We are a national plant protection service and lend spraying equipment to village cooperatives. This tender is for a spraying drone that two people can take to a field on a pick-up, for fields that tractors can't enter.

1. It carries 50 litres (50 kg) of spray. Empty, with batteries, it weighs no more than 46 kg.
2. Loaded hover draws no more than 12 kW and lasts at least 6 minutes with a fifth of the charge left. Full thrust is at least 1.9 times the take-off weight.
3. It sprays up to 22 L/min over a strip 5 to 10 m wide. Drop size is set in flight, from 0.15 mm at low rates to 0.4 mm at the full rate.
4. It runs on the packs in our charging stations: 48.1 V, 20 Ah, 6.7 kg, 190 x 140 x 304 mm plus a handle. Each has its own switch and fuse, 200 A contacts in a groove at the front foot, two guide grooves 90 mm apart behind, and a catch ledge 298 mm above the foot.
5. Ready to fly, it fits a 3.3 m square. It folds by hand to within 1.5 x 1.5 m, and the arms lock both open and folded.
6. The tank with its spray gear comes off without tools, for washing.
7. It flies a programmed route at a set height over the crop, detects obstacles ahead and sends the pilot a picture.
8. It withstands rain, dust, crop chemicals and daily hosing.
9. It survives a 3 g landing with a full tank.
10. Our depots change a motor or its controller without soldering. Bearings, screws and connectors are standard sizes with more than one supplier.
11. We need 4,000 a year at a middle price. The maker builds light machinery in series and has its own tool shop. It can't process carbon fibre, and it has few hands for assembly.

---

**What 96 kg asks of the rotors**

The allowed 46 kg and 50 kg of spray make 96 kg, or 942 N. At 1.9 times that, the rotors must give 1,790 N. Hover at 12 kW draws 12,000 / 48.1 = 250 A.

Four rotors are the fewest that steer by speed alone. Six in a ring within 3.3 m could each be only about 1.05 m across. They would sweep 5.2 m² against 6.1 m² for four of 1,396 mm, so hover would take about 9% more power, with two more arms and motors. The price of four is that the craft can't stay up on three. So the flight program must keep it within a boundary clear of people. The margin is at least the speed times the time of fall from that height plus one second for cutting the motors.

The 3.3 m square would allow four rotors of 1.6 m. They would save power in hover, but at equal thrust they need 1.6 / 1.396 = 1.15 times the torque, and arms about 0.13 m longer. Both add mass, which is the tightest limit here. At 1,396 mm, neighbouring discs clear each other by 77 mm.

**Two packs, sunk into the tank**

One pack holds 0.96 kWh, less than five minutes at 12 kW, and 250 A exceeds its 200 A contacts. Two in parallel give 1.92 kWh and 125 A each. They stand side by side at the rear and reach 87 mm below the tank's top, in a notch between its wings. Pointed ribs guide them down onto their sockets, and a moulded tongue snaps over each ledge.

**Arms that fold halfway out**

Each rotor can pull 535 N. A fold at the fuselage clamp, 738 mm from the rotor, would carry 395 N m. At 525 mm it carries 281 N m, so I put it there. The arm swings on a 10 mm steel pin. Its cast sleeve lies in a cast trough and is held by a jaw, drawn shut by a lever that passes centre over a roller. A screwed collar would be simpler, but it can look closed while loose. Here a sprung pin drops into the lever only when it is fully shut.

A second pin locks the folded arm, the front one at 141° and the rear one at 123°. From about 126° on, the motor seats of a side would touch; at 123° they clear each other by an estimated 14 mm. The front blades then point 15° inward and the rear ones 5° outward, to pass each other.

The tubes are 6061-T6 with 1.6 mm walls, 50 mm across inboard and 45 mm outboard. The worst section is the inner tube at its clamp: 395 N m / 2,850 mm³ = 139 MPa, against about 240 MPa at yield. Fatigue, and the 6.2 mm peg holes in the tube's top and bottom inside the clamp, have still to be worked out. Tubes are bonded and riveted into the hinge castings, and pegs set their angle.

**Direct drive and a hub that tips**

Hover takes 15 N m at 1,600 rpm, and 535 N takes 33 N m. A 136 x 27 mm outrunner rated at 20 N m, with a 37 N m peak, drives each rotor without a gearbox. Its 17 mm shaft runs in two sealed 6003 bearings.

A rigid hub would send uneven blade lift into the shaft as bending. I let the hub tip 12° each way on an 8 mm pin, against a rubber damper. Blades swing on their own bolts and fold back along the arm.

Without carbon fibre, the blades are glass-filled nylon. They are 12.5 mm thick near the widest chord, cored from below and closed by a welded skin. I estimate flutter at 3,600 rpm dry and 2,900 rpm with soaked nylon, against 2,350 rpm at peak. A fully tipped, sagging blade passes an estimated 16 mm above its arm.

**Taking the tank off**

Four cones on the module find holes in the arm clamps. Two toggle hooks pull the parts together on rubber buffers. The line of pull passes 3 mm inboard of the handle's shaft, so load keeps the hook shut, and a spring leaf guards the handle. At full thrust the module pulls with about 1.28 kN. With the platform's weight and the preload, each of two evenly loaded hooks sees at most (1.28 + 0.41 + 0.54) / 2 = 1.1 kN. Its two 6 mm legs then carry 27 MPa in the thread. Bending governs: over the 9 mm from keeper to leg, the rod sees up to 550 x 9 / 21.2 = 233 MPa, and soft 304 yields at about 210 MPa. So it needs a stronger grade or a thicker rod.

The legs splay by 12.3°. A 12 mm tube ties the two leg hoops, so the tank doesn't have to.

**Metering the spray and setting the drop**

An impeller pump would need a flow meter and a shut-off valve. A peristaltic pump meters by its speed, closes when it stops and keeps chemicals inside a replaceable tube. Two pumps at 520 rpm and an estimated 21 mL a turn give 21.8 L/min.

Fixed nozzles tie drop size to flow. Spinning discs, 72 mm across, set it by speed. I estimate 0.13 mm at 3 L/min a disc and 0.4 mm at 11 L/min, where it needs 2,900 rpm and 0.072 N m. A motor 45 mm long, rated at 0.06 N m, would reach only 2,400 rpm and 0.48 mm. So it is 75 mm long, for 0.06 x 75 / 45 = 0.1 N m. One disc hangs under each rear rotor, whose wash spreads the spray.

A disc pressed on its shaft would have to be rinsed on the arm. Here it slides up to a collar, and a knurled nut with a locking ring holds it from below. Spinning up tightens the nut.

**Current, signals and hoses**

Two copper busbars, 18 x 3 mm, join the packs. Each arm has a pair of 16 mm² wires, at 62.5 / 16 = 3.9 A/mm² in a 12 kW hover. Wires, signal cable and the rear hoses run inside the tubes, with slack for the fold. The 10 mm hose has a 7.5 mm bore, so full flow runs at 4.1 m/s. That is fast, but the hose shares the tube with the wires.

Lift controllers have a CAN bus of their own. Batteries, both radars and the spray board use another. Common M8 connectors are rated at 60 V with three poles, but at only 30 V with four. So pumps and discs, which see up to 13 x 4.2 = 54.6 V from full packs, have 3-pole ones. The lift controllers' CAN and the level sensor have 4-pole ones, so neither fits in the other's place. That leaves the pump and disc motors one signal wire, on which their LIN drivers take and report the speed. Each controller hangs in a finned lid beside its motor, in the rotor's wash.

**Tools that pay at 4,000 a year**

- Frame, clamps, hinges, motor housings and controller cases are die-cast A380. Draft and even walls shape them, and only fits and screw holes are machined.
- Antenna and stalk brackets, battery guide and pump housings are PA6-GF30, and the outer covers ASA.
- The tank is rotationally moulded HDPE with a 2.8 mm wall: a large hollow body from a cheap tool.
- Legs and hoops are bent tube, and beams and rails sawn section.
- The hooks' brackets, leaf springs, pins, rods and keepers are stainless steel.

Castings shared by several positions save tools: one arm clamp serves four places, one hinge set all four arms.

Motor windings and magnets, gear motors, bearings, sensors, packs, M8 and M12 connectors, hose fittings and ISO screws are bought.

**Building and repairing it**

The tank gets its bosses, pumps, legs and rails first. Separately, the centre frame gets its distribution board, sockets and busbars. The arms, with their end pans still off, are laid in the lower clamps and wired. Nose and battery guide follow, then the upper clamps, the pans with the spray stalks, and the covers. Then the platform goes onto the module, the hooks are fitted and shut, and propellers and packs come last.

Once the pan under the arm's end is off, a motor comes off with four M6 screws and three bolted leads. A controller comes off with its lid, after two more bolted leads and its plugs.

**Verdict on each need**

1. Payload 50 kg: lifted by calculation, but that 50 litres fit below the filler neck isn't shown and must be worked out from the model. Empty mass: missed. The parts add up to an estimated 50.9 kg and the wiring to 2.1 kg, so about 53 kg. Most castings already have walls of about 2 mm and can't shed 7 kg alone, so all 39.6 kg besides the packs must be recalculated for it; any rest is a question to the buyer. The model below doesn't have this lighter build, and can't be released without it.
2. Power: missed at that mass, at about 12 x (103 / 96)^1.5 = 13.3 kW; shedding the whole excess brings it to an estimated 12 kW, the very limit, so it must then be measured in hover. Endurance: 0.8 x 1.92 / 13.3 = 6.9 minutes, met by calculation if the packs give their full 20 Ah at 138 A, which is to be measured. Thrust: 2,140 / 1,010 = 2.1 times the weight by calculation, but missed within the packs' rating: at up to 190 A an arm, each pack gives 4 x 190 / 2 = 380 A for seconds, through contacts rated at 200 A. Until the buyer's answer and tests with the packs clear that load, the flight program must cap the draw at 400 A, enough for only (400 / 276)^(2/3) = 1.3 times the weight.
3. Flow and strip width: to be tested. Drop size: met by estimate, with 0.13 mm at low rates and 0.4 mm at the full rate. There the disc needs 0.06 x 0.48 / 0.4 = 0.072 N m, and its motor's rated 0.1 N m leaves room for error.
4. Packs: met for fit, with ribs 90 mm apart and catches 298 mm above the foot, and for hover, at 138 A each; bursts at full thrust exceed the contacts' rating and are to be tested. First the buyer must be asked whether packs, fuses and contacts are made for 380 A; if not, the buyer must choose between stronger packs and less thrust than need 2 asks.
5. Ready to fly: 2.87 x 2.92 m, met. Folded: about 1.0 x 1.3 m, met. Locks: met, open and folded.
6. Removal without tools: met for the tank, the pumps and the spray discs. Missed for the stalks, feed pipes and arm hoses, which stay on the platform: they need joints that open by hand, unless the buyer, still to be asked, accepts flushing them in place. The hold of the discs' nuts at full speed is to be tested. The legs go with the tank, so two padded trestles, not in the model yet, must come with the craft and carry the platform by its arms meanwhile.
7. Radar, terrain sensor, camera, radio and two positioning antennas are fitted. Route flying, height keeping, obstacle detection and the picture are to be tested.
8. The lift and spray controllers and their plugs are sealed. The distribution and flight boards are only covered, under the hood, and must get a protective coating or sealed cases. Hosing and chemicals are to be tested.
9. The 3 g landing: to be tested.
10. Solder-free change: met. Standard bearings and screws: met. Connectors: met for M8 and M12, of which only 3-pole M8 and M12 power ones carry 48 V, and common makes of both are rated at 60 V or more. For the packs' blade sockets a second supplier has yet to be found.
11. Tooling suits the volume. Price: not costed. Assembly time: not worked out. Both are needed before the tender.

The blades are the first thing to test: whirled, soaked, past 2,350 rpm.

design.py (build123d, millimetres) builds the pieces and their assembly, and ends with product, the parts list, where each made piece names the folder of its shop programs. Its other words: bodies: what moves as one, the first standing still; joins: how the copies of a body hold; joints: a tree, each at 0 in the pose drawn; flexible: thin and springy; stops: copies that meet at the end of a range; loops: pins that close a linkage; cables: drawn only; order: each copy with the way it comes from, and how far; show: about six seconds of the product at work; tube: a soft hose that may be pinched shut; bends: pressed aside as the other moves; limbs: a latch, tab or flap that bends as part of its piece; carries: the load of its use; yearly: how many are made in a year; spec: the ratings, loads, sizes and flows of such a product; drives: what moves each axis; tools: tool points with their payload; balances: it walks, flies, swims or balances; harnesses: wires and cables with their ends, holds and runs, cut to length. Part 1 of 5:

FILE: design.py
"""Crop-spraying quadcopter: a folding flight platform latched on a 50 litre spray module. The nose is +X."""
import functools
import math
from collections import defaultdict, namedtuple

from build123d import *


X, Y, Z = Vector(1, 0, 0), Vector(0, 1, 0), Vector(0, 0, 1)
SIDES = (-1, 1)
DRAFT, FINE_DRAFT, SHUT_OFF = 1.0, 0.6, 3.0  # walls; bores and bearing cheeks; edges along which cavity and core shut on each other
PITCH = {3: 0.5, 4: 0.7, 5: 0.8, 6: 1.0, 8: 1.25}
CLEAR = {3: 3.4, 4: 4.5, 5: 5.5, 6: 6.6, 8: 9.0}
PILOT = 2.9  # for 3.5 mm thread-forming screws
Bore = namedtuple("Bore", "at along d depth kind", defaults=["drill"])  # kind: drill, ream or tap


def polar(r, angle, about=(0, 0)):
    return about[0] + r * math.cos(math.radians(angle)), about[1] + r * math.sin(math.radians(angle))


def slope(angle):
    return math.tan(math.radians(angle))


def pairs(*points):
    return [(x, s * y) for x, y in points for s in SIDES]


def corners(x, y):
    return pairs((-x, y), (x, y))


def ring_of(r, count, first=0):
    return [polar(r, first + 360 * k / count) for k in range(count)]


def on_arm(out, aside=0):
    """A point in plan, so far out along the front left arm and so far to its left."""
    return polar(aside, ARM_ANGLE + 90, polar(out, ARM_ANGLE))


# ---- Skeleton
ARM_Z, ARM_ANGLE, ARM_REACH, FOLD_AT = 524, 46, 1060, 535
PROPELLER_D, BLADE_BOLT_X = 1396, 52
TEETER, BLADE_SWING, BLADE_STOWED, STALK_LEAN, STALK_FOLD = 12, 105, 88, 11, 60
LEVER_OPEN, JAW_OPEN, HOOK_OPEN, CATCH_OPEN = 53, 115, 90, 5
# hand: 1 where the arm folds to its left and the rotor turns anticlockwise; azimuth, tilt and swings: how the propeller stands
Arm = namedtuple("Arm", "name angle hand fold sprays azimuth tilt swings")
ARMS = [Arm("front left", ARM_ANGLE, 1, 141, False, 58, TEETER, (0, 94)),
        Arm("rear left", 180 - ARM_ANGLE, -1, 123, True, 186, 6, (-10, -50)),
        Arm("rear right", ARM_ANGLE - 180, 1, 123, True, -134, TEETER, (0, -103)),
        Arm("front right", -ARM_ANGLE, -1, 141, False, -83, 6, (0, -10))]

# ---- Arm tubes: drawn aluminium
INNER_D, OUTER_D, TUBE_WALL, BOND_GAP = 50, 45, 1.6, 0.1
ROOT_FROM, ROOT_PEG, ROOT_TO, BOOT_LENGTH = 251, 288, 322, 30
PEG_D = 6  # clocks each tube in its clamp
GROMMET_HOLES = {"wires": ((0, 6), 16), "hose": ((-6, -12.5), 9.8)}
# ---- Fold joint, about the fold station: X along the arm, the pin on +Y
PIN_Y, PIN_D, BUSH_D, KNUCKLE_D, KNUCKLE_HALF = 38, 10, 12, 23, 25.4
EAR_FROM, EAR_TO = 26.1, 33.2
SOCKET_D, SOCKET_FROM, SOCKET_FLOOR, SOCKET_FACE, TROUGH_TO = 58, -62, -12, -8, 82
SLEEVE_D, SLEEVE_FROM, SLEEVE_FLOOR = 52, -4, 22
CLAMP_X, LUG_GAP, LUG_T, LUG_TOP, CLAMP_PIN_D = 66, 12, 5, 46.4, 5
JAW_PIVOT, CATCH, LEVER_PIVOT, ROLLER_D = (-7, -40), (-7, 40), (20, 35), 14  # the lever's tooth passes centre over the catch roller
JAW_T, JAW_R, JAW_BOSS, LEVER_W, LEVER_WALL = 11.4, 35, 28.4, 36, 3
LEVER_BACK = [(30, 44, 8), (16, 56, 20), (-14, 56, 20), (-36, 36, 25)]
LEVER_RIM = [(-43, -2), (-30, -2), (-29, 16), (-17, 29), (4, 31), (16, 27), (22, 27), (26, 31), (26.6, 37), (30.4, 37)]
ROLLER_BUSH_D, ROLLER_SQUEEZE = 8, 0.5
# Two sprung latch pins stand on the hinge root. One drops into the lever only when it is fully shut, the other into the knuckle of the folded arm
LATCH_D, LATCH_THREAD, LATCH_STROKE, LATCH_Z, LATCH_BOSS, STOW_DEPTH = 5, 8, 6, 6.5, (4, 12), 3.6
LEVER_LATCH, STOW_LATCH = (46, -35), (-14, PIN_Y)  # the noses of their bodies
LATCH_HOLE = (LEVER_LATCH[1], LATCH_Z)
# ---- Arm end, about the rotor axis at the height of the arm's axis
SEAT_FROM, SEAT_TO, SEAT_HALF, SEAT_WALL, SPLIT_GAP = -232, 42, 37, 2, 0.2
TUBE_END, SEAT_PEG, DECK_Z, DECK_T, PEDESTAL_FROM, PEDESTAL_Z = -170, -198, 27, 2.5, -56, 62
SEAT_SCREWS = pairs(*((x, SEAT_HALF - 6) for x in (-218, -177, -67, 28)))
PEDESTAL_SCREWS, PEDESTAL_SCREW_Z = (-20, SEAT_SCREWS[-1][0]), 42
SADDLES = (-218, -177)
PAN_HALF, PAN_DEPTH, PAN_FLANGE = 25, 25.5, 4
MOTOR_SCREWS, MOTOR_SPIGOT, LEAD_HOLE, LEAD_HOLE_D = corners(21, 21), 40, (-35, 0), 21
BOARD_T, BOARD_R, BOARD_HOLE = 1.6, 3, 3.2
LID_FROM, LID_TO, LID_HALF, LID_H, LID_WALL, FIN_H = -230, -76.5, 36.3, 26, 1.8, 7
LID_SCREWS = pairs(*((x, 41) for x in (-214, -152, -90)))
MAT_T, LID_Z = 1.5, DECK_Z + 1.2  # the lid's ears seat on bosses when its rim has squeezed the gasket by a fifth
# The controller board hangs in the lid, parts down. Two ribs take the transistors' heat from its back through gap pads
ESC_FROM, ESC_TO, ESC_HALF, ESC_H = -226, -80, 33, 21.5
LANE, SUPPLY_X, HIGH_SIDE_X, PHASE_X, LOW_SIDE_X, HEAT_PAD = 21.4, -134, -122, -110, -98, (10, 64, 0.5)
HEAT_RIBS = [x - 2.5 for x in (HIGH_SIDE_X, LOW_SIDE_X)]
ESC_SCREWS = pairs((-220, 27), (-185, 27), (PHASE_X, LANE / 2))
# Five terminal posts and two M8 sockets reach down through collars of the gasket
SUPPLY_POSTS, PHASE_POSTS, ESC_SOCKETS = pairs((SUPPLY_X, LANE / 2)), [(PHASE_X, k * LANE) for k in (-1, 0, 1)], pairs((SUPPLY_X, 25.5))
POST_D, POST_H, POST_SPIGOT, M8_SOCKET_H, COLLAR_D, LUG_THICK = 9, 35, 6, 24, 13, 1.2
POST_Z, COLLARS = LID_Z + ESC_H - BOARD_T - POST_H, SUPPLY_POSTS + PHASE_POSTS + ESC_SOCKETS
SOCKET_MOUTH_Z, M8_THREAD, ANGLED_PLUG = POST_Z + POST_H - M8_SOCKET_H, 7, (22, 0, 20)  # the last: where the cable leaves the plug
BUMPER_HALF, BUMPER_LOW, BUMPER_HIGH, BUMPER_DEPTH, BACKPLATE_DEPTH = 36, -58, 61, 42, 12
BACKPLATE_SCREWS, BUMPER_SCREWS = [(0, 14), (0, 42)], [(-24, -30), (24, -30), (-25.6, 39), (25.6, 39)]
# ---- Spray stalk, about its pivot
STALK_PIVOT, STALK_SCREWS, SPOUT = (-18, -71), [(-52, 0), (16, 0)], (-30, -6, -10, 10)
DRUM_R, DRUM_HALF, SHELL_WALL, FRICTION_T = 26, 17, 2, 2.5
STALK_PROFILE = [(16, -15), (16, -28, 4), (19, -35, 4), (19, -93, 4), (16, -99, 4), (16, -125, 40), (24, -165, 40), (24, -276)]
SHELL_SCREWS = [(-27.5, -225), (10, -150)]
ATOMISER_D, ATOMISER_FROM, ATOMISER_TO, DISC_D, DISC_Z = 26, -273, -198, 72, -292
FEED_PIPE, HOSE_D, HOSE_BORE = [(-4, 0, -120), (-4, 0, -150), (-17.5, 0, -182), (-17.5, 0, -284)], 10, 7.5
FEED_D, FEED_R, FEED_WALL, STALK_HOLE, STALK_SLEEVE = 8, 24, 0.5, 8.2, 6
WEIR_R, VANES, VANE_TOP, REDUCER_H = 26.5, 24, 6, 22

INNER_LENGTH = FOLD_AT + SOCKET_FLOOR - ROOT_FROM
OUTER_LENGTH = ARM_REACH + TUBE_END - FOLD_AT - SLEEVE_FLOOR
SOCKET_RIVET_X, SLEEVE_RIVET_X = -38, 42  # rivets secure both bonded tubes
SLEEVE_RIVET_WAYS = [Vector(0, *polar(1, s * 60)) for s in SIDES]
INNER_BORES = [Bore((ROOT_PEG - ROOT_FROM, 0, s * INNER_D / 2), -s * Z, PEG_D + 0.2, 4) for s in SIDES]
INNER_BORES += [Bore((FOLD_AT + SOCKET_RIVET_X - ROOT_FROM, s * INNER_D / 2, 0), -s * Y, 5, 4) for s in SIDES]
OUTER_BORES = [Bore((OUTER_LENGTH + x - TUBE_END, 0, OUTER_D / 2), -Z, d, 4) for x, d in ((SEAT_PEG, PEG_D + 0.2), (SADDLES[0], 5))]
OUTER_BORES += [Bore(X * (SLEEVE_RIVET_X - SLEEVE_FLOOR) + out * s * OUTER_D / 2, out * -s, 5, 4) for out in SLEEVE_RIVET_WAYS for s in SIDES]  # for either hand
ROOT_BORES = [Bore((0, PIN_Y, EAR_TO), -Z, PIN_D, 2 * EAR_TO + 2, "ream")]
ROOT_BORES += [Bore((CLAMP_X + LUG_GAP / 2 + LUG_T, *p), -X, CLAMP_PIN_D + 0.1, 24) for p in (JAW_PIVOT, CATCH)]
ROOT_BORES += [Bore((SOCKET_RIVET_X, s * SOCKET_D / 2, 0), -s * Y, 5, 7) for s in SIDES]
ROOT_BORES += [Bore((x - LATCH_BOSS[1], y, s * LATCH_Z), X, LATCH_THREAD, 11, "tap") for x, y in (LEVER_LATCH, STOW_LATCH) for s in SIDES]
KNUCKLE_BORES = [Bore((0, PIN_Y, KNUCKLE_HALF), -Z, BUSH_D, 2 * KNUCKLE_HALF + 2, "ream")]
KNUCKLE_BORES += [Bore(X * SLEEVE_RIVET_X + out * SLEEVE_D / 2, -out, 5, 6) for out in SLEEVE_RIVET_WAYS]
STOW_Z = {ARMS[0].fold: LATCH_Z, ARMS[1].fold: -LATCH_Z}  # front and rear arms each have a hole of their own
KNUCKLE_BORES += [Bore((*polar(-KNUCKLE_D / 2 - 1, -fold, (0, PIN_Y)), z), Vector(polar(1, -fold)), LATCH_D + 0.2, 8) for fold, z in STOW_Z.items()]
JAW_BORES = [Bore((w / 2, *p), -X, CLAMP_PIN_D + 0.1, w + 2, "ream") for p, w in ((JAW_PIVOT, JAW_T), (LEVER_PIVOT, JAW_BOSS))]
END_FACE = Plane((SEAT_TO, 0, SPLIT_GAP), Y, (1, 0, slope(DRAFT)))
SEAT_BORES = [Bore((*p, SPLIT_GAP), Z, 5, 13, "tap") for p in SEAT_SCREWS]
SEAT_BORES += [Bore((*p, LID_Z), -Z, 3, 9, "tap") for p in LID_SCREWS] + [Bore((SADDLES[0], 0, DECK_Z), -Z, 5, 7)]
PEDESTAL_BORES = [Bore((x, s * (SEAT_HALF - (PEDESTAL_SCREW_Z - SPLIT_GAP) * slope(DRAFT)), PEDESTAL_SCREW_Z), -Vector(0, s, slope(DRAFT)).normalized(), 5, 12, "tap")
                  for x in PEDESTAL_SCREWS for s in SIDES]
SEAT_BORES += PEDESTAL_BORES
LID_BORES = [Bore((*p, ESC_H), Z, 3, 7.5, "tap") for p in ESC_SCREWS]
SEAT_BORES += [Bore(END_FACE.from_local_coords(p), -END_FACE.z_dir, 4, 11, "tap") for p in BACKPLATE_SCREWS]
PAN_BORES = [Bore((*p, -PAN_DEPTH), Z, 5, 13, "tap") for p in STALK_SCREWS]

# ---- Lift motor, from the underside of its base
STATOR_D, STATOR_BORE, STATOR_Z, STATOR_H, AIR_GAP = 136, 100, 14, 27, 0.7
MAGNET_RING_D, MAGNET_RING_Z, MAGNET_RING_H = 146, 12.5, 30
BELL_D, BELL_FROM, BELL_TO = 152, 6, 54
SHAFT_D, BEARING_D, BEARING_W, BEARING_Z = 17, 35, 10, (3, 29)  # two sealed 6003 bearings
CIRCLIP_Z, CIRCLIP_W, CIRCLIP_GROOVE = BEARING_Z[1] + BEARING_W, 1.6, 37  # DIN 472, 35 x 1.5
TOWER_H, SHAFT_FROM, SHAFT_HEAD_D, SHAFT_HEAD_H, STOCK = 43, 3.5, 24, 3, 0.5
INNER_SPACER, OUTER_SPACER, SPACER_LENGTH = (18, 22), (31, 34.8), BEARING_Z[1] - BEARING_Z[0] - BEARING_W
BASE_D, SPIGOT_H, LEAD_OUT_Z, LEAD_OUT_HALF = 106, 2.5, 33, 9
FORK_SCREWS = corners(23.5, 13.5)
# ---- Teetering hub, from the top of the bell
FORK_D, FORK_T, FORK_GAP, CHEEK_T, TEETER_Z, TEETER_PIN_D = 68, 5, 37.7, 7, 45, 8  # block and bushes leave 0.1 between the milled cheeks
FORK_MILLED_Z, TEETER_GRIP = 26, 51
GRIP_HALF, GRIP_W, GRIP_T, GRIP_GAP, BLOCK_HALF, DOWEL_X = 70, 36, 4, 14, 21, 14
GRIP_HOLES = [(BLADE_BOLT_X, 8.2), (DOWEL_X, 5.2)]
BLADE_SLEEVE_D, BLADE_ROOT_R, BLADE_ROOT_T = 12, 24, 12
PRECONE = 3.5  # unloads the neck, and keeps a teetered blade 16 mm off its arm
# From the blade bolt: span, leading edge, trailing edge, pitch angle, thickness. Flutter starts at 3,600 rpm, in soaked nylon at 2,900; the motors end at 2,350
BLADE_ROWS = [(8, 21, -21, 0, 8), (27, 22, -24, 2.5, 8.8), (48, 23, -30, 6, 10), (88, 27, -53, 14, 12.2), (132, 31, -69, 17, 12.5), (185, 32, -70, 16.5, 12),
              (255, 30, -65, 15, 11), (340, 27, -57, 13, 9.4), (435, 22, -49, 11, 7.5), (480, 19, -45.5, 10.2, 6.4), (525, 15, -42, 9.5, 5.6), (595, 8, -38, 8.5, 4),
              (PROPELLER_D / 2 - BLADE_BOLT_X, -1, -36, 8, 2.4)]
BLADE_SKIN, BLADE_NOSE, BLADE_LEDGE, CORED_ROWS = 2.6, 3.5, 4, BLADE_ROWS[1:10]  # the thick part is cored from below and shut by a welded skin
BASE_BORES = [Bore((*p, 0), Z, 6, 15, "tap") for p in MOTOR_SCREWS]
BELL_BORES = [Bore((*p, BELL_TO), -Z, 6, 13, "tap") for p in FORK_SCREWS]
SHAFT_BORE = Bore((0, 0, SHAFT_FROM), Z, 8, 16, "tap")
FORK_BORES = [Bore((0, FORK_GAP / 2 + CHEEK_T, TEETER_Z), -Y, TEETER_PIN_D, FORK_GAP + 2 * CHEEK_T + 2, "ream")]
BLOCK_BORES = [Bore((0, GRIP_W / 2, 0), -Y, TEETER_PIN_D + 2, GRIP_W + 2, "ream")]
BLOCK_BORES += [Bore((s * DOWEL_X, 0, GRIP_GAP / 2), -Z, 5, GRIP_GAP + 2, "ream") for s in SIDES]

# ---- Fuselage, in the product's frame
BEAM_Y, BEAM_W, BEAM_H, BEAM_WALL, BEAM_FROM, BEAM_TO = 153.5, 15, 85, 1.5, -286, 290
FLOOR_Z, TOP_Z = ARM_Z - BEAM_H / 2, ARM_Z + BEAM_H / 2
CLAMP_HALF_H, CLAMP_WALL, CLAMP_SIDE_Y, CLAMP_INNER_Y = 45, 1.8, 202, 118.5
PINCH, DECK_GAP = 0.05, 0.1  # the saddles bite before the decks meet the beam; drawn up, the bolts squeeze each tube by 0.3
DECK_TOP = ARM_Z + CLAMP_HALF_H
FRAME_X, FRAME_Y, FRAME_WALL = 88, 145.5, 2
WIRE_WINDOW, WINDOW_R, NOSE_NOTCH = (100, 50), 12, (34, 526)  # through beam and frame
FRAME_BOLT, HANDLE_BOLT, BEAM_BOLT = (79, 133), (80, BEAM_Y), (175, BEAM_Y)
FRAME_CORE = 10.6  # the frame's bolt holes narrow from both ends to 9.1
BRACE_W, BRACE_T, BRACE_HALF, FRAME_BOLT_CORE = 13, 8, 141, 10  # two struts across the open frame take the thrust of the upper arm clamps
TUBE_BOLTS = [on_arm(262, 33), on_arm(308, 33), on_arm(308, -33)]
GUIDE_BOLT_X, SHIELD_BOLT_X, NUT_HOLE, NUT_HEAD, EAR_T = -272, 262, 9, 1, 4.5  # on rivet nuts
PANEL_SCREWS, PANEL_HALF, PANEL_WALL = [(-10, 184), (10, 184)], 88, 2.2
PANEL_SIDE_SCREWS = [(-78, 28), (78, 28)]  # (x, z) in each clamp half
SHIELD_SCREWS, SHIELD_DEPTH = pairs((70, 84)), 26
HOOD_SCREWS, CANOPY_SCREWS = pairs((116, 127), (236, 127)), [*pairs((100, 30)), (285, 0)]
HANDLE_Y, HANDLE_W, HANDLE_BOSS = 134, 22, 11
LIMITER_D = 10  # steel sleeves carry the arm bolts' preload through handles and antenna feet
HANDLE_OUTSIDE, HANDLE_INSIDE = [(92, 0), (88, 62, 14), (57, 98, 14)], [(69, 0), (67, 54), (48, 76)]
MOUNT_AT, MOUNT_SOCKET_D = (135, 184), 24  # the module's cones centre the lower arm clamps by these holes
ANTENNA_AT, ANTENNA_FOOT_H = MOUNT_AT, 28
HOOD_LIP, HOOD_RIM_Z, SIDE_FOAM, REAR_FOAM = 122.7, DECK_TOP + 1, (178, 4, 1.5), (4, 236, 1.5)  # the hood shuts the power bay on foam
DRAINS, DRAIN_HOLE = pairs((-72, 48), (-25, 53), (35, 53), (-55, 133), (55, 133)), 10  # in the floor of the power bay
HOOD_WALL, HOOD_BLEND, CANOPY_GAP, CANOPY_WALL = 2.2, 14, 0.3, 2
HOOD_FACETS = [((0, 0, 655), (0, 0, 1)), ((62, 0, 655), (0.28, 0, 1)), ((330, 0, 580), (0.75, 0, 1)), ((386, 0, FLOOR_Z), (1, 0, 0.08)),
               ((-FRAME_X, 0, DECK_TOP), (-1, 0, 0.05)), ((-62, 0, 655), (-1, 0, 0.8)), ((0, 0, 400), (0, 0, -1))]
HOOD_FLANKS = [((0, 119, FLOOR_Z), (0, 1, 0.05)), ((262, 119, FLOOR_Z), (0.42, 1, 0.08)), ((62, 70, 655), (0.28, 0.75, 1)), ((0, 84, 655), (0, 1, 1))]
CANOPY_RIM = [(52, 668), (72, 640), (150, 590), (178, 590), (208, 603), (250, 592), (268, 552), (318, 552), (330, 570), (339.6, 570), (340.05, 575.4)]
RADAR_X, RADAR_HALF, RADAR_H = (346, 376), 44, 40
# ---- Power and electronics
BATTERY_X, BATTERY_Y, BATTERY_Z, BATTERY = -190, 72, 315, (190, 140, 304)
GUIDE_FROM, GUIDE_TO, GUIDE_LOW, GUIDE_HIGH, GUIDE_RIB_Y, GUIDE_RIB_TOP, CATCH_Z, CATCH_HALF = -317, -287, 532, 576, 45, 572, 613, 12
GUIDE_RIB_H, GUIDE_WALL, CATCH_FOOT, GUIDE_EAR_FOOT = 10, 2.4, 14.5, 9.5  # the last two: half widths at the guide's rim
SOCKET_Z, SOCKET_HALF, SOCKET_EAR = 528, 22, (-58, 29)
BUSBARS = {"plus": (-58, 554), "minus": (-35, 541)}  # x and the height of the underside: the plus wires pass 4 above the minus lugs
BUSBAR_W, BUSBAR_T, BUSBAR_HALF, BUSBAR_R, BUSBAR_STUDS = 18, 3, BATTERY_Y + 11, 4, (-40, -20, 0, 20, 40)
BUSBAR_HOLES = [(pairs((0, BATTERY_Y)), CLEAR[6]), ([(0, y) for y in BUSBAR_STUDS], 6.4)]  # the second for M5 clinch nuts
FUSE_PITCH, FUSE_TAG, FUSE_Z = 44, 0.8, BUSBARS["plus"][1] + BUSBAR_T
FUSE_POST = (BUSBARS["plus"][0] + FUSE_PITCH, 0)
ISOLATOR_Z, ISOLATOR_HALF, COVER_SCREWS, COVER_Z = SOCKET_Z + 4, BATTERY_Y - SOCKET_HALF - 0.5, pairs((-FRAME_BOLT[0], 60)), 569
FRONT_TIE, REAR_TIE = (22, BUSBAR_STUDS[-2]), (31, 66)
BOARD, BOARD_SCREWS, BOARD_COVER = (100, 92), corners(44, 20), (100, 54, 15)
HUB_AT, COMPUTER_AT, DAMPER_H = (35, 0, FLOOR_Z + 9), (172, 0, FLOOR_Z + 6), 10
HOSE_ADAPTER, ADAPTER_DROP, MODULE_SOCKET = (-74, 108), 22, (-74, 0)
TERRAIN_AT, CAMERA_AT, RADIO_AT, UNIT_SCREW_Y = (292, 40), (345, 0), (275, -35), 26
SHIELD_WIRE_HOLE = (318, -20)
# ---- Module hook, on the left side: (y, z)
HOOK_SHAFT, HOOK_TRUNNION, HOOK_BAR = (218, 512), (218, 532), (207.7, 462)
HOOK_T, HOOK_R, HOOK_HALF, HOOK_LEVER_HALF, BAIL_HALF, BAIL_D, TRUNNION_D = 2, 3, 17, 21, 32, 6, 12
HOOK_WEB_Y, HOOK_TOP_Z, HOOK_EAR_HALF = CLAMP_SIDE_Y + 3, DECK_TOP + PANEL_WALL, 7  # the bracket's inner faces
HOOK_FOOT_Y, HOOK_NECK, HOOK_RELIEF, HOOK_SHAFT_HOLE, PANEL_HOLE = 174, 11, 3, 5.2, 4.6
HOOK_NOSE = [(-30, -9), (-4, -9), (-6.7, -4), (-7.6, 12), (-30, 12)]
HOOK_RIM, HOOK_LENGTH, HOOK_HOLES = -8, 56, [(0, HOOK_SHAFT_HOLE), (HOOK_TRUNNION[1] - HOOK_SHAFT[1], TRUNNION_D + 0.2)]
TRUNNION_HALF, BAIL_R, BAIL_THREAD = BAIL_HALF + 7, 9, 30
BAIL_HOLE = 7  # ISO 273 coarse: the spacing of the bent legs strays by 0.6
BAIL_LENGTH = math.dist(HOOK_TRUNNION, HOOK_BAR)
# A spring leaf snaps over the tip of the shut handle: its middle line (y, z), thickness, half width, bend radius and lift
LEAF_T, LEAF_HALF, LEAF_R, LEAF_RAMP, LEAF_LIFT = 0.5, 15, 2, 35, 12
LEAF_Z = HOOK_TOP_Z + HOOK_T + LEAF_T / 2
LEAF_LINE = [(176, LEAF_Z), (230.3, LEAF_Z), (230.3, 559), polar(19, LEAF_RAMP, (230.3, 559))]

CLAMP_BOLTS = [(s * x, y) for x, y in (HANDLE_BOLT, BEAM_BOLT, *TUBE_BOLTS) for s in SIDES]
SOCKET_SCREWS = pairs(*((SOCKET_EAR[0], BATTERY_Y + s * SOCKET_EAR[1]) for s in SIDES))
HUB_SCREWS = [(HUB_AT[0] - y, x) for x, y in BOARD_SCREWS]
COMPUTER_SCREWS = [(COMPUTER_AT[0] - y, x) for x, y in BOARD_SCREWS]
RADAR_SCREWS = pairs((sum(RADAR_X) / 2, 38))
BEAM_BORES = [Bore((x, 0, s * BEAM_H / 2), -s * Z, CLEAR[6], 4) for s in SIDES for x, y in CLAMP_BOLTS if y == BEAM_Y]
BEAM_NUTS = [Bore((x, 0, s * BEAM_H / 2), -s * Z, NUT_HOLE, 4) for x, s in ((GUIDE_BOLT_X, 1), (SHIELD_BOLT_X, -1))]
FRAME_BORES = [Bore((*p, SOCKET_Z), -Z, 5, 14, "tap") for p in SOCKET_SCREWS] + [Bore((*p, HUB_AT[2]), -Z, 3, 5.5, "tap") for p in HUB_SCREWS]
FRAME_BORES += [Bore((*p, FLOOR_Z), Z, 5, 11, "tap") for p in SHIELD_SCREWS]
CLAMP_BORES = [Bore((x, CLAMP_SIDE_Y, z), -Y, 4, 11, "tap") for x, z in PANEL_SIDE_SCREWS]
BRACE_BORES = [Bore((s * FRAME_BOLT[1], 0, BRACE_T / 2), -Z, CLEAR[8], BRACE_T + 1) for s in SIDES]
BRACE_BORES += [Bore((y, 0, BRACE_T / 2), -Z, 4, BRACE_T + 2, "tap") for _, y in COVER_SCREWS]
TRUNNION_BORES = [Bore((s * BAIL_HALF, 0, TRUNNION_D / 2), -Z, BAIL_HOLE, TRUNNION_D + 1) for s in SIDES]

# ---- Spray module frame and landing gear
RAIL_Y, RAIL_TOP, RAIL_W, RAIL_H, RAIL_WALL, RAIL_HALF = MOUNT_AT[1], 447, 36, 38, 2, 216
CROSS_X, CROSS_SIZE, CROSS_WALL = (198, -35), 30, 1.5
LEG_D, LEG_WALL, LEG_R, LEG_SPLAY, HOOP_D, HOOP_WALL, HOOP_R = 28, 1.6, 62, 12.3, 32, 1.8, 58
SKID_T = 2.5
LEG_TOP_Z = RAIL_TOP - RAIL_WALL - NUT_HEAD - LEG_D / 2
LEG_DROP = (LEG_TOP_Z - LEG_D / 2 - SKID_T) / math.cos(math.radians(LEG_SPLAY))
TANK_TOP, TANK_SEAT, TANK_LOW, TANK_WALL, TANK_BLEND, NOTCH_X, NOTCH_Y = 402, 165, 66, 2.8, 16, -58, 153
HOOP_DROP = (LEG_TOP_Z - TANK_SEAT + HOOP_D / 2) / math.cos(math.radians(LEG_SPLAY))
LEG_SCREW_X, HOOP_X, SKID_X = (MOUNT_AT[0] - 25, MOUNT_AT[0] + 25), 104, (166, 360)
HOOP_CORNER, SKID_CORNER = Vector(HOOP_X, 0, -HOOP_DROP), Vector(SKID_X[0], 0, -LEG_DROP)
HOOP_WAY = (SKID_CORNER - HOOP_CORNER).normalized()
HOOP_END, LEG_END, HOOP_BOLT = (HOOP_CORNER + HOOP_WAY * far for far in (100, 46, 76))
LEG_LINE = [(94, 0, 0), (231, 0, 0), (SKID_X[1], 0, -LEG_DROP), SKID_CORNER, LEG_END]
HOOP_Y = RAIL_Y + HOOP_DROP * math.sin(math.radians(LEG_SPLAY))  # a screw holds the tank's wing down on the hoop
HOOP_LINE = [HOOP_END, HOOP_CORNER, *(Vector(-p.X, 0, p.Z) for p in (HOOP_CORNER, HOOP_END))]
SKID_FROM, SKID_LENGTH, SKID_BORE = 209, 66, LEG_D - 1
MOUNT_X, MOUNT_H, BUFFER_D, BUFFER_SQUEEZE = MOUNT_AT[0], 19, 34, 2  # on the ground each hook still pulls with 270 N
GRAB_D, GRAB_R, GRAB_LINE = 10, 16, [(0, -45, 0), (30, -45, 0), (36, -45, -62), (36, 45, -62), (30, 45, 0), (0, 45, 0)]
KEEPER_R, KEEPER_ANGLE, KEEPER_LIP = BAIL_D / 2 + 0.2, 140, 4
KEEPER_T, KEEPER_HALF, KEEPER_SCREWS = 2.5, BAIL_HALF - BAIL_R, [(-12, 427), (12, 427)]
# ---- Tank: its facets, each a point and the outward normal
TANK_FRONT = [((212, 0, TANK_TOP), (1, 0, 0.33)), ((246, 0, 300), (1, 0, -0.08))]
TANK_WING = [((0, 232, TANK_TOP), (0, 0.66, 1)), ((0, 366, 300), (0, 1, -0.03)), ((170, 366, 300), (1, 0.68, -0.07)), ((0, 268, TANK_SEAT), (0, 0.4, -1)),
             ((150, 360, 316), (0.8, 1, 1))]
TANK_SUMP = [((0, 0, TANK_LOW), (0, 0, -1)), ((0, 0, 200), (0, 0, 1)), ((84, 0, TANK_LOW), (0.72, 0, -1)), ((226, 0, 200), (1, 0, -0.08))]
TANK_SUMP_SIDES = [((0, 138, TANK_LOW), (0, 1, -0.72)), ((NOTCH_X, 130, TANK_SEAT), (-0.6, 0.65, -0.45))]
TANK_SCOOP = [((244, 0, 268), (-1, 0, 0.55)), ((400, 0, 0), (1, 0, 0)), ((0, 0, 60), (0, 0, -1)), ((0, 0, 330), (0, 0, 1))]
TANK_SCOOP_SIDE = ((244, 74, 268), (-0.6, 1, 0.75))
FILLER, FILLER_Z, NECK_D, NECK_TOP, FILLER_HOLE, FILLER_BORE, NECK_PITCH = (-68, -297), 368, 116, 398, 108, 100, 4
TANK_TOWER = [((0, 0, FILLER_Z), (0, 0, 1)), ((0, -372, 300), (0, -1, 0.01)), ((0, -372, 300), (0, -1, -0.16)), ((0, -190, 0), (0, 1, 0)), ((0, 0, 230), (0, 0, -1)),
              ((8, 0, FILLER_Z), (1, 0, 0.42)), ((-144, 0, FILLER_Z), (-1, 0, 0.42)), ((-160, 0, FILLER_Z), (-1, 0, 0.05))]
TANK_WAIST, TANK_PADS, PAD_TOP = 300, pairs((0, RAIL_Y), (76, RAIL_Y)), RAIL_TOP - RAIL_H
LEVEL_AT, INSERT_D, INSERT_FLANGE = (40, 0), 12, 2
DRAIN_AT, DRAIN_D, DRAIN_THREAD, DRAIN_BOSS = (20, 0), 24, 18, 8  # in the floor of the sump
BRACKET_SCREWS = [(s * y, z) for y, z in ((34, 138), (72, 270)) for s in SIDES]  # (y, z) on the wall of the battery notch
CAP_D, CAP_FROM, CAP_TO, GASKET_T, VENT_D = 184, 373, 404, 3, 50
CAP_SEAT, CAP_CORE = NECK_TOP + 0.7 * GASKET_T, NECK_D - 1.08 * NECK_PITCH  # 170 N squeeze the sponge gasket by 30%
# ---- Pumps
PUMP_AT, SHELF_T, SHELF_R, SHELF_FROM = (-165, 72, 116), 2.5, 3, -222
TRACK_R, PUMP_HALF, PUMP_WALL, PUMP_FRONT = 45, 25, 3, 54
PUMP_SEAT_D, PUMP_SEAT_Z = 15.94, PUMP_HALF + 2  # for a 688 bearing
PUMP_TUBE_D, PUMP_TUBE_BORE, PUMP_TUBE_LEG = 18, 12, 80
PUMP_ROLLER_D, PUMP_ROLLER_X, PUMP_SHAFT_D, ROTOR_HALF = 24, 27.9, 8, 21  # the rollers squeeze the tube's two walls by 15%
ROLLER_HALF, ROLLER_BORE, ROLLER_SEAT = 13.3, 14.4, (15.99, 5)  # each roller runs on two 688 bearings, in 16 M7 seats
PUMP_SCREWS, GEAR_MOTOR_SCREWS = [*pairs((-36.6, 36.6)), (47, 0)], ring_of(17.5, 4, 45)
OUTLET_Y, OUTLET_Z, OUTLET_HOLE = PUMP_AT[1] - TRACK_R + PUMP_TUBE_D / 2, PUMP_AT[2] - PUMP_HALF, 16
BRACKET_X, BRACKET_TOP, BRACKET_HALF, SHELF_HALF = NOTCH_X - INSERT_FLANGE, 284, 86, 122
SPRAY_BOARD_Z, STANDOFF_H, RISER_TIE_Z = 210, 10, 250
SPRAY_COVER_H, SPRAY_COVER_R, SPRAY_GASKET_T, SPRAY_GASKET_EDGES, M12_SOCKET_D = 18, 6, 2, (-2, 4), 16
SPRAY_SOCKETS = {"J1": ((0, 33), "M12 4-pole", M12_SOCKET_D), "J2": ((-24, -35), "M8 3-pole", POST_D), "J3": ((24, -35), "M8 3-pole", POST_D), "J4": ((26, 35), "M8 4-pole", POST_D)}
TIE_HOLES = [(s * (BRACKET_HALF - 9.5), RISER_TIE_Z) for s in SIDES]
SPRAY_BOARD_SCREWS = [(x, SPRAY_BOARD_Z + y) for x, y in BOARD_SCREWS]
SHELF_HOLES, BACK_HOLES = [([(0, 0)], 22.2), (GEAR_MOTOR_SCREWS, CLEAR[4]), (PUMP_SCREWS, 5.4)], [(BRACKET_SCREWS, CLEAR[6]), (SPRAY_BOARD_SCREWS, 4.2), (TIE_HOLES, 7)]

HOOP_BORES = [Bore((s * HOOP_BOLT.X, HOOP_D / 2, HOOP_BOLT.Z), -Y, CLEAR[5], HOOP_D + 1) for s in SIDES]
UPRIGHT = {hand: Z.rotate(Axis.X, -hand * LEG_SPLAY) for hand in SIDES}  # in the plane of a splayed leg
HOOP_BORES += [Bore(UPRIGHT[1] * s * HOOP_D / 2 - Z * HOOP_DROP, UPRIGHT[1] * -s, d, 5) for s, d in ((1, CLEAR[6]), (-1, 11))]  # the screw's head passes the lower wall
# A tube behind the sump ties the two hoops, so that the tank is not their tie. Both bends are drilled: one hoop serves either side
TIE_X, TIE_D, TIE_WALL, TIE_SEAT = 90, 12, 3.5, HOOP_D / 2 + 0.55
TIE_DROP = HOOP_DROP + HOOP_R - math.sqrt(HOOP_R ** 2 - (TIE_X - HOOP_X + HOOP_R * slope(HOOP_WAY.get_angle(X) / 2)) ** 2)
TIE_Y, TIE_Z = polar(TIE_DROP, LEG_SPLAY - 90, (RAIL_Y, LEG_TOP_Z))
TIE_HALF, LEVEL = TIE_Y - TIE_SEAT, Y.rotate(Axis.X, -LEG_SPLAY)
HOOP_BORES += [Bore(Vector(s * TIE_X, 0, -TIE_DROP) + LEVEL * TIE_SEAT, -LEVEL, CLEAR[6], HOOP_D + 2) for s in SIDES]
TIE_BORES = [Bore((s * TIE_HALF, 0, 0), -s * X, 6, 16, "tap") for s in SIDES]
RAIL_BORES = [Bore((s * x, 0, 0), -Z, CLEAR[6], 4) for x in (*LEG_SCREW_X, TANK_PADS[-1][0]) for s in SIDES] + [Bore((0, 0, 0), -Z, CLEAR[6], 4)]
RAIL_BORES += [Bore((x, RAIL_W / 2, z - RAIL_TOP), -Y, CLEAR[5], 4) for x, z in KEEPER_SCREWS]
TANK_BORES = [Bore((*p, PAD_TOP), -Z, INSERT_D, 6) for p in TANK_PADS] + [Bore((LEVEL_AT[0], s * UNIT_SCREW_Y, TANK_TOP), -Z, INSERT_D, 6) for s in SIDES]
TANK_BORES += [Bore((0, s * HOOP_Y, TANK_SEAT + INSERT_FLANGE), Z, INSERT_D, 6) for s in SIDES]
TANK_BORES += [Bore((*DRAIN_AT, TANK_LOW), Z, DRAIN_D, 6)]
TANK_BORES += [Bore((NOTCH_X, *p), X, INSERT_D, 6) for p in BRACKET_SCREWS] + [Bore((NOTCH_X, s * OUTLET_Y, OUTLET_Z), X, OUTLET_HOLE, 6) for s in SIDES]


# ======================================================================== Features that many pieces share
ADD, CUT, KEEP = Mode.ADD, Mode.SUBTRACT, Mode.INTERSECT
END, SIDE, ACROSS = Plane.YZ, Plane.XZ, Plane.ZX  # sketches of (y, z) along +X, of (x, z) along -Y, of (z, x) along +Y


def outline(points, r=0):
    """A polygon with corner radius r; a third number at a corner is its own radius."""
    with BuildSketch(mode=Mode.PRIVATE) as sketch:
        flat = [tuple(p[:2]) for p in points]
        turning = sum(a[0] * b[1] - a[1] * b[0] for a, b in zip(flat, flat[1:] + flat[:1]))
        Polygon(*(flat if turning > 0 else flat[::-1]), align=None)
        for p in points:
            if radius := (p[2] if len(p) > 2 else r):
                fillet(sketch.vertices().sort_by_distance((*p[:2], 0))[0], radius)
    return sketch.sketch


def rect(x0, x1, y0, y1, r=0):
    return outline([(x0, y0), (x1, y0), (x1, y1), (x0, y1)], r)


def both_sides(half):
    """The corners of an outline that is symmetric about X, from those on its left side."""
    return [*half, *((p[0], -p[1], *p[2:]) for p in half[::-1] if p[1])]


def both_ends(half):
    """The same about Y."""
    return [*half, *((-p[0], *p[1:]) for p in half[::-1] if p[0])]


def eye(centre, r, *others):
    """A lug: a round end about centre, with tangents to the first and last of the other corners, which run anticlockwise."""
    def bearing(p, side):
        return math.degrees(math.atan2(p[1] - centre[1], p[0] - centre[0]) + side * math.acos(r / math.dist(p, centre)))
    first, last = bearing(others[-1], 1), bearing(others[0], -1)
    arc = [polar(r, first + (last - first) % 360 * k / 2, centre) for k in range(3)]
    with BuildSketch(mode=Mode.PRIVATE) as sketch:
        with BuildLine():
            Polyline(arc[2], *others, arc[0])
            ThreePointArc(*arc)
        make_face()
    return sketch.sketch


def inset(sketch, by):
    return Face(sketch.face().outer_wire().offset_2d(-by))


def prism(sketch, z0, z1, on=Plane.XY, draft=DRAFT, edge=0):
    """A sketch extruded from z0 to z1, narrowing toward z1 by the draft, with an edge radius there."""
    way = on.z_dir * math.copysign(1, z1 - z0)
    face = on.offset(z0) * sketch.face()
    with BuildPart(mode=Mode.PRIVATE) as feature:
        extrude(face if face.normal_at().dot(way) > 0 else -face, abs(z1 - z0), taper=draft)
        if edge:
            fillet(feature.faces().sort_by(Axis((0, 0, 0), way))[-1].edges(), edge)
    return feature.part


def pad(sketch, z0, z1, mode=ADD, on=Plane.XY, draft=DRAFT, edge=0):
    add(prism(sketch, z0, z1, on, draft, edge), mode=mode)


def slab(sketch, z0, z1, mode=ADD, on=Plane.XY, edge=0):
    """A pad without draft."""
    pad(sketch, z0, z1, mode, on, 0, edge)


def posts(points, d, z0, z1, mode=ADD, on=Plane.XY, draft=DRAFT):
    """Bosses or cored holes, d across at z0 and narrowing toward z1."""
    h, way = abs(z1 - z0), on.z_dir * math.copysign(1, z1 - z0)
    planes = [Plane(on.from_local_coords((*p, z0)), on.x_dir, way) for p in points]
    add([Solid.make_cone(d / 2, d / 2 - h * slope(draft), h, p) if draft else Solid.make_cylinder(d / 2, h, p) for p in planes], mode=mode)


def holes(points, d, z0, z1, on=Plane.XY):
    posts(points, d, z0, z1, CUT, on, 0)


def barrel(d, z0, z1, mode=ADD, on=Plane.XY, at=(0, 0)):
    posts([at], d, z0, z1, mode, on, 0)


def rib(a, b, t, z0, z1, mode=ADD, on=Plane.XY, draft=FINE_DRAFT):
    side = polar(t / 2, math.degrees(math.atan2(b[1] - a[1], b[0] - a[0])) + 90)
    pad(outline([(p[0] + s * side[0], p[1] + s * side[1]) for p, s in ((a, -1), (b, -1), (b, 1), (a, 1))]), z0, z1, mode, on, draft)


def lug(at, toward, d, z0, z1, length=14, on=Plane.XY, draft=DRAFT):
    """A boss that is joined fully to the wall which lies at the angle toward."""
    root = polar(length, toward, at)
    pad(eye(at, d / 2, polar(d / 2, toward - 90, root), polar(d / 2, toward + 90, root)), z0, z1, ADD, on, draft)


def tray(sketch, rim, floor, wall, edge=0, on=Plane.XY, draft=DRAFT, deck=None, cove=0):
    """A shell from its rim to the outside of its floor, with an inside radius of cove at least. Ribs and bosses that stand already are trimmed to its wall."""
    way = math.copysign(1, floor - rim)
    if solids():
        pad(inset(sketch, wall / 2), rim, floor - way * wall / 2, KEEP, on, draft, max(edge - wall / 2, 0))
    inside = prism(inset(sketch, wall), rim, floor - way * (deck or wall), on, draft, max(edge - wall, cove))
    add(prism(sketch, rim, floor, on, draft, edge) - inside)


def bays(sketch, xs, ys, t, r):
    """What ribs of thickness t at xs and ys leave of a sketch, with corner radius r."""
    with BuildSketch(mode=Mode.PRIVATE) as plan:
        add(sketch)
        for strip in (*(rect(x - t / 2, x + t / 2, -500, 500) for x in xs), *(rect(-500, 500, y - t / 2, y + t / 2) for y in ys)):
            add(strip, mode=CUT)
    return [inset(inset(bay, r), -r) for bay in plan.faces()]


def ribbed_tray(sketch, rim, floor, wall, back, xs, ys, t, edge=0, draft=DRAFT):
    """An upturned tray whose ribs end so far back from its rim, t thick. Inside, the edges of its floor are rounded with half the wall."""
    pad(sketch, rim, floor, draft=draft, edge=edge)
    pad(inset(sketch, wall), rim, rim + back, CUT, draft=draft)
    for bay in bays(inset(sketch, wall + back * slope(draft)), xs, ys, t, 0.8 * wall):
        pad(bay, rim + back, floor - wall, CUT, draft=FINE_DRAFT, edge=wall / 2)


def level_face(part, z):
    """The largest face at that height."""
    return part.faces().filter_by(Plane.XY).filter_by_position(Axis.Z, z - 0.01, z + 0.01).sort_by(SortBy.AREA)[-1]


def turned(points, mode=ADD, on=Plane.XY):
    """A profile of (radius, height) revolved about the plane's normal."""
    revolve(Plane(on.origin, on.x_dir, -on.y_dir) * outline(points), Axis(on.origin, on.z_dir), mode=mode)


def tap_drill(bore):
    return round(bore.d - PITCH[bore.d] + 0.01, 1), bore.depth + 2.5 * PITCH[bore.d]


def drill(bores):
    """Drilled, reamed and tapped holes, each ending in the drill's point."""
    for b in bores:
        d, depth = tap_drill(b) if b.kind == "tap" else (b.d, b.depth)
        steps = [(b.d / 2, b.depth), (d / 2, b.depth)] if b.kind == "tap" else []
        turned([(0, -1), (b.d / 2, -1), *steps, (d / 2, depth), (0, depth + 0.3 * d)], CUT, Plane(b.at, z_dir=b.along))


def bent(points, radius, d, wall=0, mode=ADD):
    """Tube or rod along a line of corners."""
    with BuildLine(mode=Mode.PRIVATE) as path:
        FilletPolyline(*points, radius=radius)
    with BuildSketch(Plane(points[0], z_dir=Vector(points[1]) - Vector(points[0])), mode=Mode.PRIVATE) as section:
        Circle(d / 2)
        if wall:
            Circle(d / 2 - wall, mode=CUT)
    sweep(section.sketch, path.wire(), mode=mode)


def faceted(facets, radius, grow=0):
    """The body behind facets (a point and the outward normal) with all edges blended, made larger or smaller by grow."""
    with BuildPart(mode=Mode.PRIVATE) as body:
        Box(3000, 3000, 3000)
        for point, normal in facets:
            split(bisect_by=Plane(point, z_dir=normal).offset(-radius), keep=Keep.BOTTOM)
        offset(amount=radius + grow, kind=Kind.ARC)
    return body.part


def left_and_right(*facets):
    return [((x, s * y, z), (i, s * j, k)) for (x, y, z), (i, j, k) in facets for s in SIDES]


def folded(points, t, r, z0, z1, on):
    """Sheet of thickness t along a middle line, with inside bend radius r."""
    with BuildSketch(mode=Mode.PRIVATE) as section:
        with BuildLine():
            FilletPolyline(*points, radius=r + t / 2)
        trace(line_width=t)
    for face in section.faces():
        slab(face, z0, z1, ADD, on)


def make_ring(bore, d, length):
    with BuildPart() as ring:
        barrel(d, 0, length)
        barrel(bore, 0, length, CUT)
    return ring.part


# ======================================================================== Arms
def arm_tube(d, length, bores):
    with BuildPart() as tube:
        barrel(d, 0, length, on=END)
        barrel(d - 2 * TUBE_WALL, 0, length, CUT, END)
        drill(bores)
    return tube.part


def make_inner_tube():
    return arm_tube(INNER_D, INNER_LENGTH, INNER_BORES)


def make_outer_tube():
    return arm_tube(OUTER_D, OUTER_LENGTH, OUTER_BORES)


def make_root_boot():
    """Rubber dust cover, stretched on the tube against the arm clamp."""
    grip = 0.95 * INNER_D / 2
    with BuildPart() as boot:
        turned([(38, 0), (40, 0), (39, 8, 5), (28, BOOT_LENGTH - 5, 4), (27.5, BOOT_LENGTH), (grip, BOOT_LENGTH), (grip, BOOT_LENGTH - 4.5), (37, 7, 3)], on=END)
    return boot.part


def make_tube_grommet():
    """Shuts the outer tube and grips the wires and the hose before the motor controller."""
    bore = OUTER_D / 2 - TUBE_WALL
    with BuildPart() as grommet:
        turned([(0, -6), (bore - 0.5, -6), (bore + 0.6, -4), (bore + 0.6, 0), (bore + 1.5, 0), (bore + 1.4, 2), (0, 2)], on=END)
        for at, d in GROMMET_HOLES.values():
            holes([at], d, -6, 2, END)
    return grommet.part


def hinge_root_casting():
    with BuildPart() as trough:
        barrel(SLEEVE_D + 0.2, SOCKET_FACE - 2, TROUGH_TO + 1, on=END)
        slab(rect(0, 40, -40, 40), SOCKET_FACE - 2, TROUGH_TO + 1, on=END)
        split(bisect_by=Plane((SOCKET_FACE, 0, 0), z_dir=(1, slope(DRAFT), 0)))
    with BuildPart() as ear:
        lean = 52 * slope(FINE_DRAFT)
        slab(outline([(-13, 25), (0, 25), (0, EAR_FROM), (52, EAR_FROM + lean), (52, EAR_TO - lean), (0, EAR_TO), (-7, 31)]), SOCKET_FROM, 50, on=END)
        slab(eye((0, PIN_Y), 13.5, (-54, 0), (-52, -14), (44, -14), (46, 0)), 0, 40, KEEP)
        barrel(SLEEVE_D + 0.4, SOCKET_FROM, 60, CUT, END)
        for s in SIDES:  # thinner along the socket
            split(bisect_by=Plane((SOCKET_FACE, 0, EAR_TO), z_dir=(slope(4), s * slope(FINE_DRAFT), -1)))
    with BuildPart() as lugs:
        for s in SIDES:
            x = CLAMP_X + s * (LUG_GAP + LUG_T) / 2
            pad(rect(0, 60, x - LUG_T / 2, x + LUG_T / 2), 0, -30, on=ACROSS, draft=FINE_DRAFT)
        slab(outline([(-20, 19), (-10, 26), (0, 27.5), (0, LUG_TOP), (-12, LUG_TOP - 0.12, 6)]), 0, 100, KEEP, END)
    with BuildPart() as root:
        barrel(SOCKET_D, SOCKET_FROM, TROUGH_TO, on=END)
        barrel(SOCKET_D + 0.6, CLAMP_X - 13, CLAMP_X + 13, on=END)
        for x, y in (LEVER_LATCH, STOW_LATCH):
            pad(rect(-LATCH_Z - 7, LATCH_Z + 7, x - LATCH_BOSS[1], x - LATCH_BOSS[0], 1.5), *(math.copysign(far, y) for far in (24, abs(y) + 7)), on=ACROSS)
        add(trough.part, mode=CUT)
        split(bisect_by=Plane((TROUGH_TO, 0, 0), z_dir=(-1, slope(DRAFT), 0)))
        pad(rect(-EAR_FROM - 2, EAR_FROM + 2, -13.5, SOCKET_FACE), 0, 25, on=ACROSS)  # collar between the ears
        for half in (ear.part, lugs.part):
            add(half)
            add(half.mirror(Plane.XY))
        posts([(0, 0)], INNER_D - 0.4, SOCKET_FROM, SOCKET_FLOOR, CUT, END, FINE_DRAFT)
        posts([(0, 0)], INNER_D - 2 * TUBE_WALL, SOCKET_FLOOR, SOCKET_FACE + 1, CUT, END, 3)
    return root.part


def make_hinge_root():
    """Socket for the inner tube, two ears for the pin, and the trough in which the outer arm is clamped."""
    with BuildPart() as root:
        add(hinge_root_casting())
        barrel(INNER_D + BOND_GAP, SOCKET_FROM, SOCKET_FLOOR, CUT, END)
        posts([(0, 0)], INNER_D + BOND_GAP + 1, SOCKET_FROM, SOCKET_FROM + 1, CUT, END, 45)
        drill(ROOT_BORES)
    return root.part

def hinge_sleeve_casting():
    with BuildPart() as brace:  # leads the arm's bending moment into the knuckle
        pad(outline([(0, PIN_Y + 3.5), (47, 18), (53, 18), (53, 21), (4, PIN_Y + 10.2)]), 0, KNUCKLE_HALF)
        slab(outline([(-9, 0), (60, 0), (60, 10), (14, KNUCKLE_HALF - 1), (-9, KNUCKLE_HALF - 1)]), -60, 0, KEEP, SIDE)
    with BuildPart() as sleeve:
        add([brace.part, brace.part.mirror(Plane.XY)])
        barrel(SLEEVE_D, SLEEVE_FROM, TROUGH_TO, on=END)
        for s in SIDES:
            posts([(0, PIN_Y)], KNUCKLE_D, 0, s * KNUCKLE_HALF)
            rib((0.5, 8), (0.5, PIN_Y), 7, 0, s * 24, draft=DRAFT)
            pad(outline([(0, 22), (46, 22), (4, PIN_Y + 6), (0, PIN_Y)]), 0, s * 1.5, draft=3)
        for s in SIDES:
            posts([(0, PIN_Y)], BUSH_D - 0.8, s * KNUCKLE_HALF, 0, CUT)
        posts([(0, 0)], OUTER_D - 0.4, TROUGH_TO, SLEEVE_FLOOR, CUT, END, FINE_DRAFT)
        posts([(0, 0)], OUTER_D + 1, SLEEVE_FROM, SLEEVE_FLOOR, CUT, END, 5.5)  # flared for the wires
    return sleeve.part


def make_hinge_sleeve():
    with BuildPart() as sleeve:
        add(hinge_sleeve_casting())
        barrel(OUTER_D + BOND_GAP, SLEEVE_FLOOR, TROUGH_TO, CUT, END)
        posts([(0, 0)], OUTER_D + BOND_GAP + 1, TROUGH_TO, TROUGH_TO - 1, CUT, END, 45)
        drill(KNUCKLE_BORES)
    return sleeve.part


def clamp_jaw_casting():
    with BuildSketch() as band:
        Circle(JAW_R)
        Circle(SLEEVE_D / 2, mode=CUT)
        add(outline([(0, 0), polar(80, -62), (80, 0), polar(80, 64)]), mode=KEEP)
        add(eye(JAW_PIVOT, 6.5, (8, -43), (24, -24), (14, -24), (6, -32)))
        add(eye(LEVER_PIVOT, 5.5, (13, 26), (27, 20)))
    with BuildPart() as jaw:
        for s in SIDES:
            pad(band.sketch, 0, s * JAW_T / 2, on=END)
            pad(outline([polar(4, 44 + JAW_OPEN, JAW_PIVOT), polar(15, 111 + JAW_OPEN, JAW_PIVOT), polar(15, 132 + JAW_OPEN, JAW_PIVOT), polar(4, 300, JAW_PIVOT)], 1.5), 0, s * 4, on=END)  # heel: the stop when open
            posts([LEVER_PIVOT], 12, 0, s * JAW_BOSS / 2, on=END)
        for s in SIDES:
            posts([LEVER_PIVOT], 4.5, s * JAW_BOSS / 2, 0, CUT, END, 1.5)
            posts([JAW_PIVOT], 4.5, s * JAW_T / 2, 0, CUT, END, 2)
            for pocket in ([(-1.5, -41.5), (7, -39.5), (15, -29), (-1.5, -36)], [(16, 24), (22, 19), (24, 22), (22, 27), (16.5, 27.5)]):
                pad(outline(pocket, 1.2), s * JAW_T / 2, s * 2, CUT, END, 4)
    return jaw.part


def make_clamp_jaw():
    with BuildPart() as jaw:
        add(clamp_jaw_casting())
        drill(JAW_BORES)
    return jaw.part


def make_clamp_lever():
    """A curved channel on the jaw's tip. Its tooth draws the jaw shut and goes past centre over the catch roller."""
    half, face = LEVER_W / 2, CATCH[0] - ROLLER_D / 2 + ROLLER_SQUEEZE
    with BuildPart() as hollow:
        pad(rect(LEVER_WALL - half, half - LEVER_WALL, -60, 60), -10, 70, draft=FINE_DRAFT)
        slab(outline([(29.5, -10), (27, 42.6, 5), (15, 53, 17), (-13, 53, 17), (-33.3, 34.4, 22), (-41.5, -10)]), -half, half, KEEP, END)
        fillet([e for e in hollow.edges() if e.center().Z > 0 and abs(e.center().X) > 1], LEVER_WALL / 2)
        rib((0, face - 3), (0, -40), 2.6, 60, 37, CUT)  # buttress of the tooth
    with BuildPart() as lever:
        pad(rect(-half, half, -60, 60), -10, 70, draft=FINE_DRAFT)
        slab(outline(LEVER_BACK + LEVER_RIM), -half, half, KEEP, END)
        add(hollow.part, mode=CUT)
        pad(rect(-5.5, 5.5, face - 4.4, face + 0.15), 54, 32.5, draft=FINE_DRAFT)
        holes([LEVER_PIVOT], CLAMP_PIN_D + 0.2, -half, half, END)
        holes([LATCH_HOLE], LATCH_D + 0.6, -half, half, END)
    return lever.part


def seat_outline(x0=SEAT_FROM):
    return rect(x0, SEAT_TO, -SEAT_HALF, SEAT_HALF, 8)


@functools.cache
def motor_seat_casting():
    with BuildPart() as room:
        pad(inset(seat_outline(), SEAT_WALL), SPLIT_GAP, DECK_Z - DECK_T, edge=1)
        pad(inset(seat_outline(PEDESTAL_FROM), SEAT_WALL), SPLIT_GAP, PEDESTAL_Z - 4, edge=1)
        for x, y in SEAT_SCREWS:
            top = PEDESTAL_Z if x > PEDESTAL_FROM else DECK_Z
            pad(rect(x - 4.7, x + 4.7, *sorted((y * 0.85, y * 1.6)), 3), top, SPLIT_GAP, CUT, draft=FINE_DRAFT)
        for x in SADDLES:
            rib((x, -SEAT_HALF), (x, SEAT_HALF), 4.4, DECK_Z, SPLIT_GAP, CUT)
        pad(rect(SEAT_TO - 9.5, SEAT_TO + 5, -4.6, 4.6, 2), PEDESTAL_Z, 7, CUT, draft=FINE_DRAFT)  # takes the backplate's screws
        for x, y in pairs((PEDESTAL_SCREWS[0], SEAT_HALF)):
            pad(rect(x - 4.7, x + 4.7, y - 9, y + 9, 3), PEDESTAL_Z, PEDESTAL_SCREW_Z - 5, CUT, draft=FINE_DRAFT)
        posts([(SADDLES[0], 0)], 11, DECK_Z, 20, CUT)  # a closed-end rivet keeps the seat on the tube while the pan is off
    with BuildPart() as seat:
        pad(seat_outline(), SPLIT_GAP, DECK_Z)
        pad(seat_outline(PEDESTAL_FROM), SPLIT_GAP, PEDESTAL_Z, edge=3)
        for x, y in LID_SCREWS:
            lug((x, y), -90 if y > 0 else 90, 8.4, SPLIT_GAP, DECK_Z)
        posts(LID_SCREWS, 7, DECK_Z, LID_Z, draft=3)
        add(room.part, mode=CUT)
        barrel(OUTER_D, SEAT_FROM - 1, TUBE_END, CUT, END)
        posts([(SEAT_PEG, 0)], PEG_D, DECK_Z - 1, OUTER_D / 2 - TUBE_WALL, draft=2)
        posts(COLLARS, COLLAR_D + 0.1, DECK_Z, DECK_Z - DECK_T, CUT, draft=2)
        posts([(0, 0)], MOTOR_SPIGOT + 0.4, PEDESTAL_Z, PEDESTAL_Z - 4, CUT, draft=2)
        posts([LEAD_HOLE], LEAD_HOLE_D + 1, PEDESTAL_Z, PEDESTAL_Z - 4, CUT, draft=3)
        posts(MOTOR_SCREWS, CLEAR[6] + 0.2, PEDESTAL_Z, PEDESTAL_Z - 4, CUT, draft=2)
    return seat.part


def make_motor_seat():
    with BuildPart() as seat:
        add(motor_seat_casting())
        drill(SEAT_BORES)
    return seat.part


@functools.cache
def seat_pan_casting(sprays):
    with BuildPart() as pan:
        for x in SADDLES:
            rib((x, -SEAT_HALF), (x, SEAT_HALF), 4.4, -PAN_DEPTH, -SPLIT_GAP)
        if sprays:
            posts(STALK_SCREWS, 9.8, -PAN_DEPTH, 11 - PAN_DEPTH)
        trough = rect(SEAT_FROM + 0.5, SEAT_TO - 0.5, -PAN_HALF, PAN_HALF, 10)
        tray(trough, -SPLIT_GAP, -PAN_DEPTH, SEAT_WALL, edge=8)
        add(prism(seat_outline(), -SPLIT_GAP, -PAN_FLANGE, draft=2) - prism(inset(trough, 1), 0, -10, draft=0))
        barrel(OUTER_D, SEAT_FROM - 1, TUBE_END, CUT, END)
        posts(SEAT_SCREWS, CLEAR[5] + 0.3, -SPLIT_GAP, -PAN_FLANGE, CUT, draft=2)
        pad(rect(*SPOUT, 5) if sprays else rect(-22, -14, -3, 3, 2), 3 - PAN_DEPTH, -PAN_DEPTH, CUT, draft=3)  # way to the stalk, or a drain
    return pan.part


def make_front_pan():
    return seat_pan_casting(False)


def make_rear_pan():
    with BuildPart() as pan:
        add(seat_pan_casting(True))
        drill(PAN_BORES)
    return pan.part
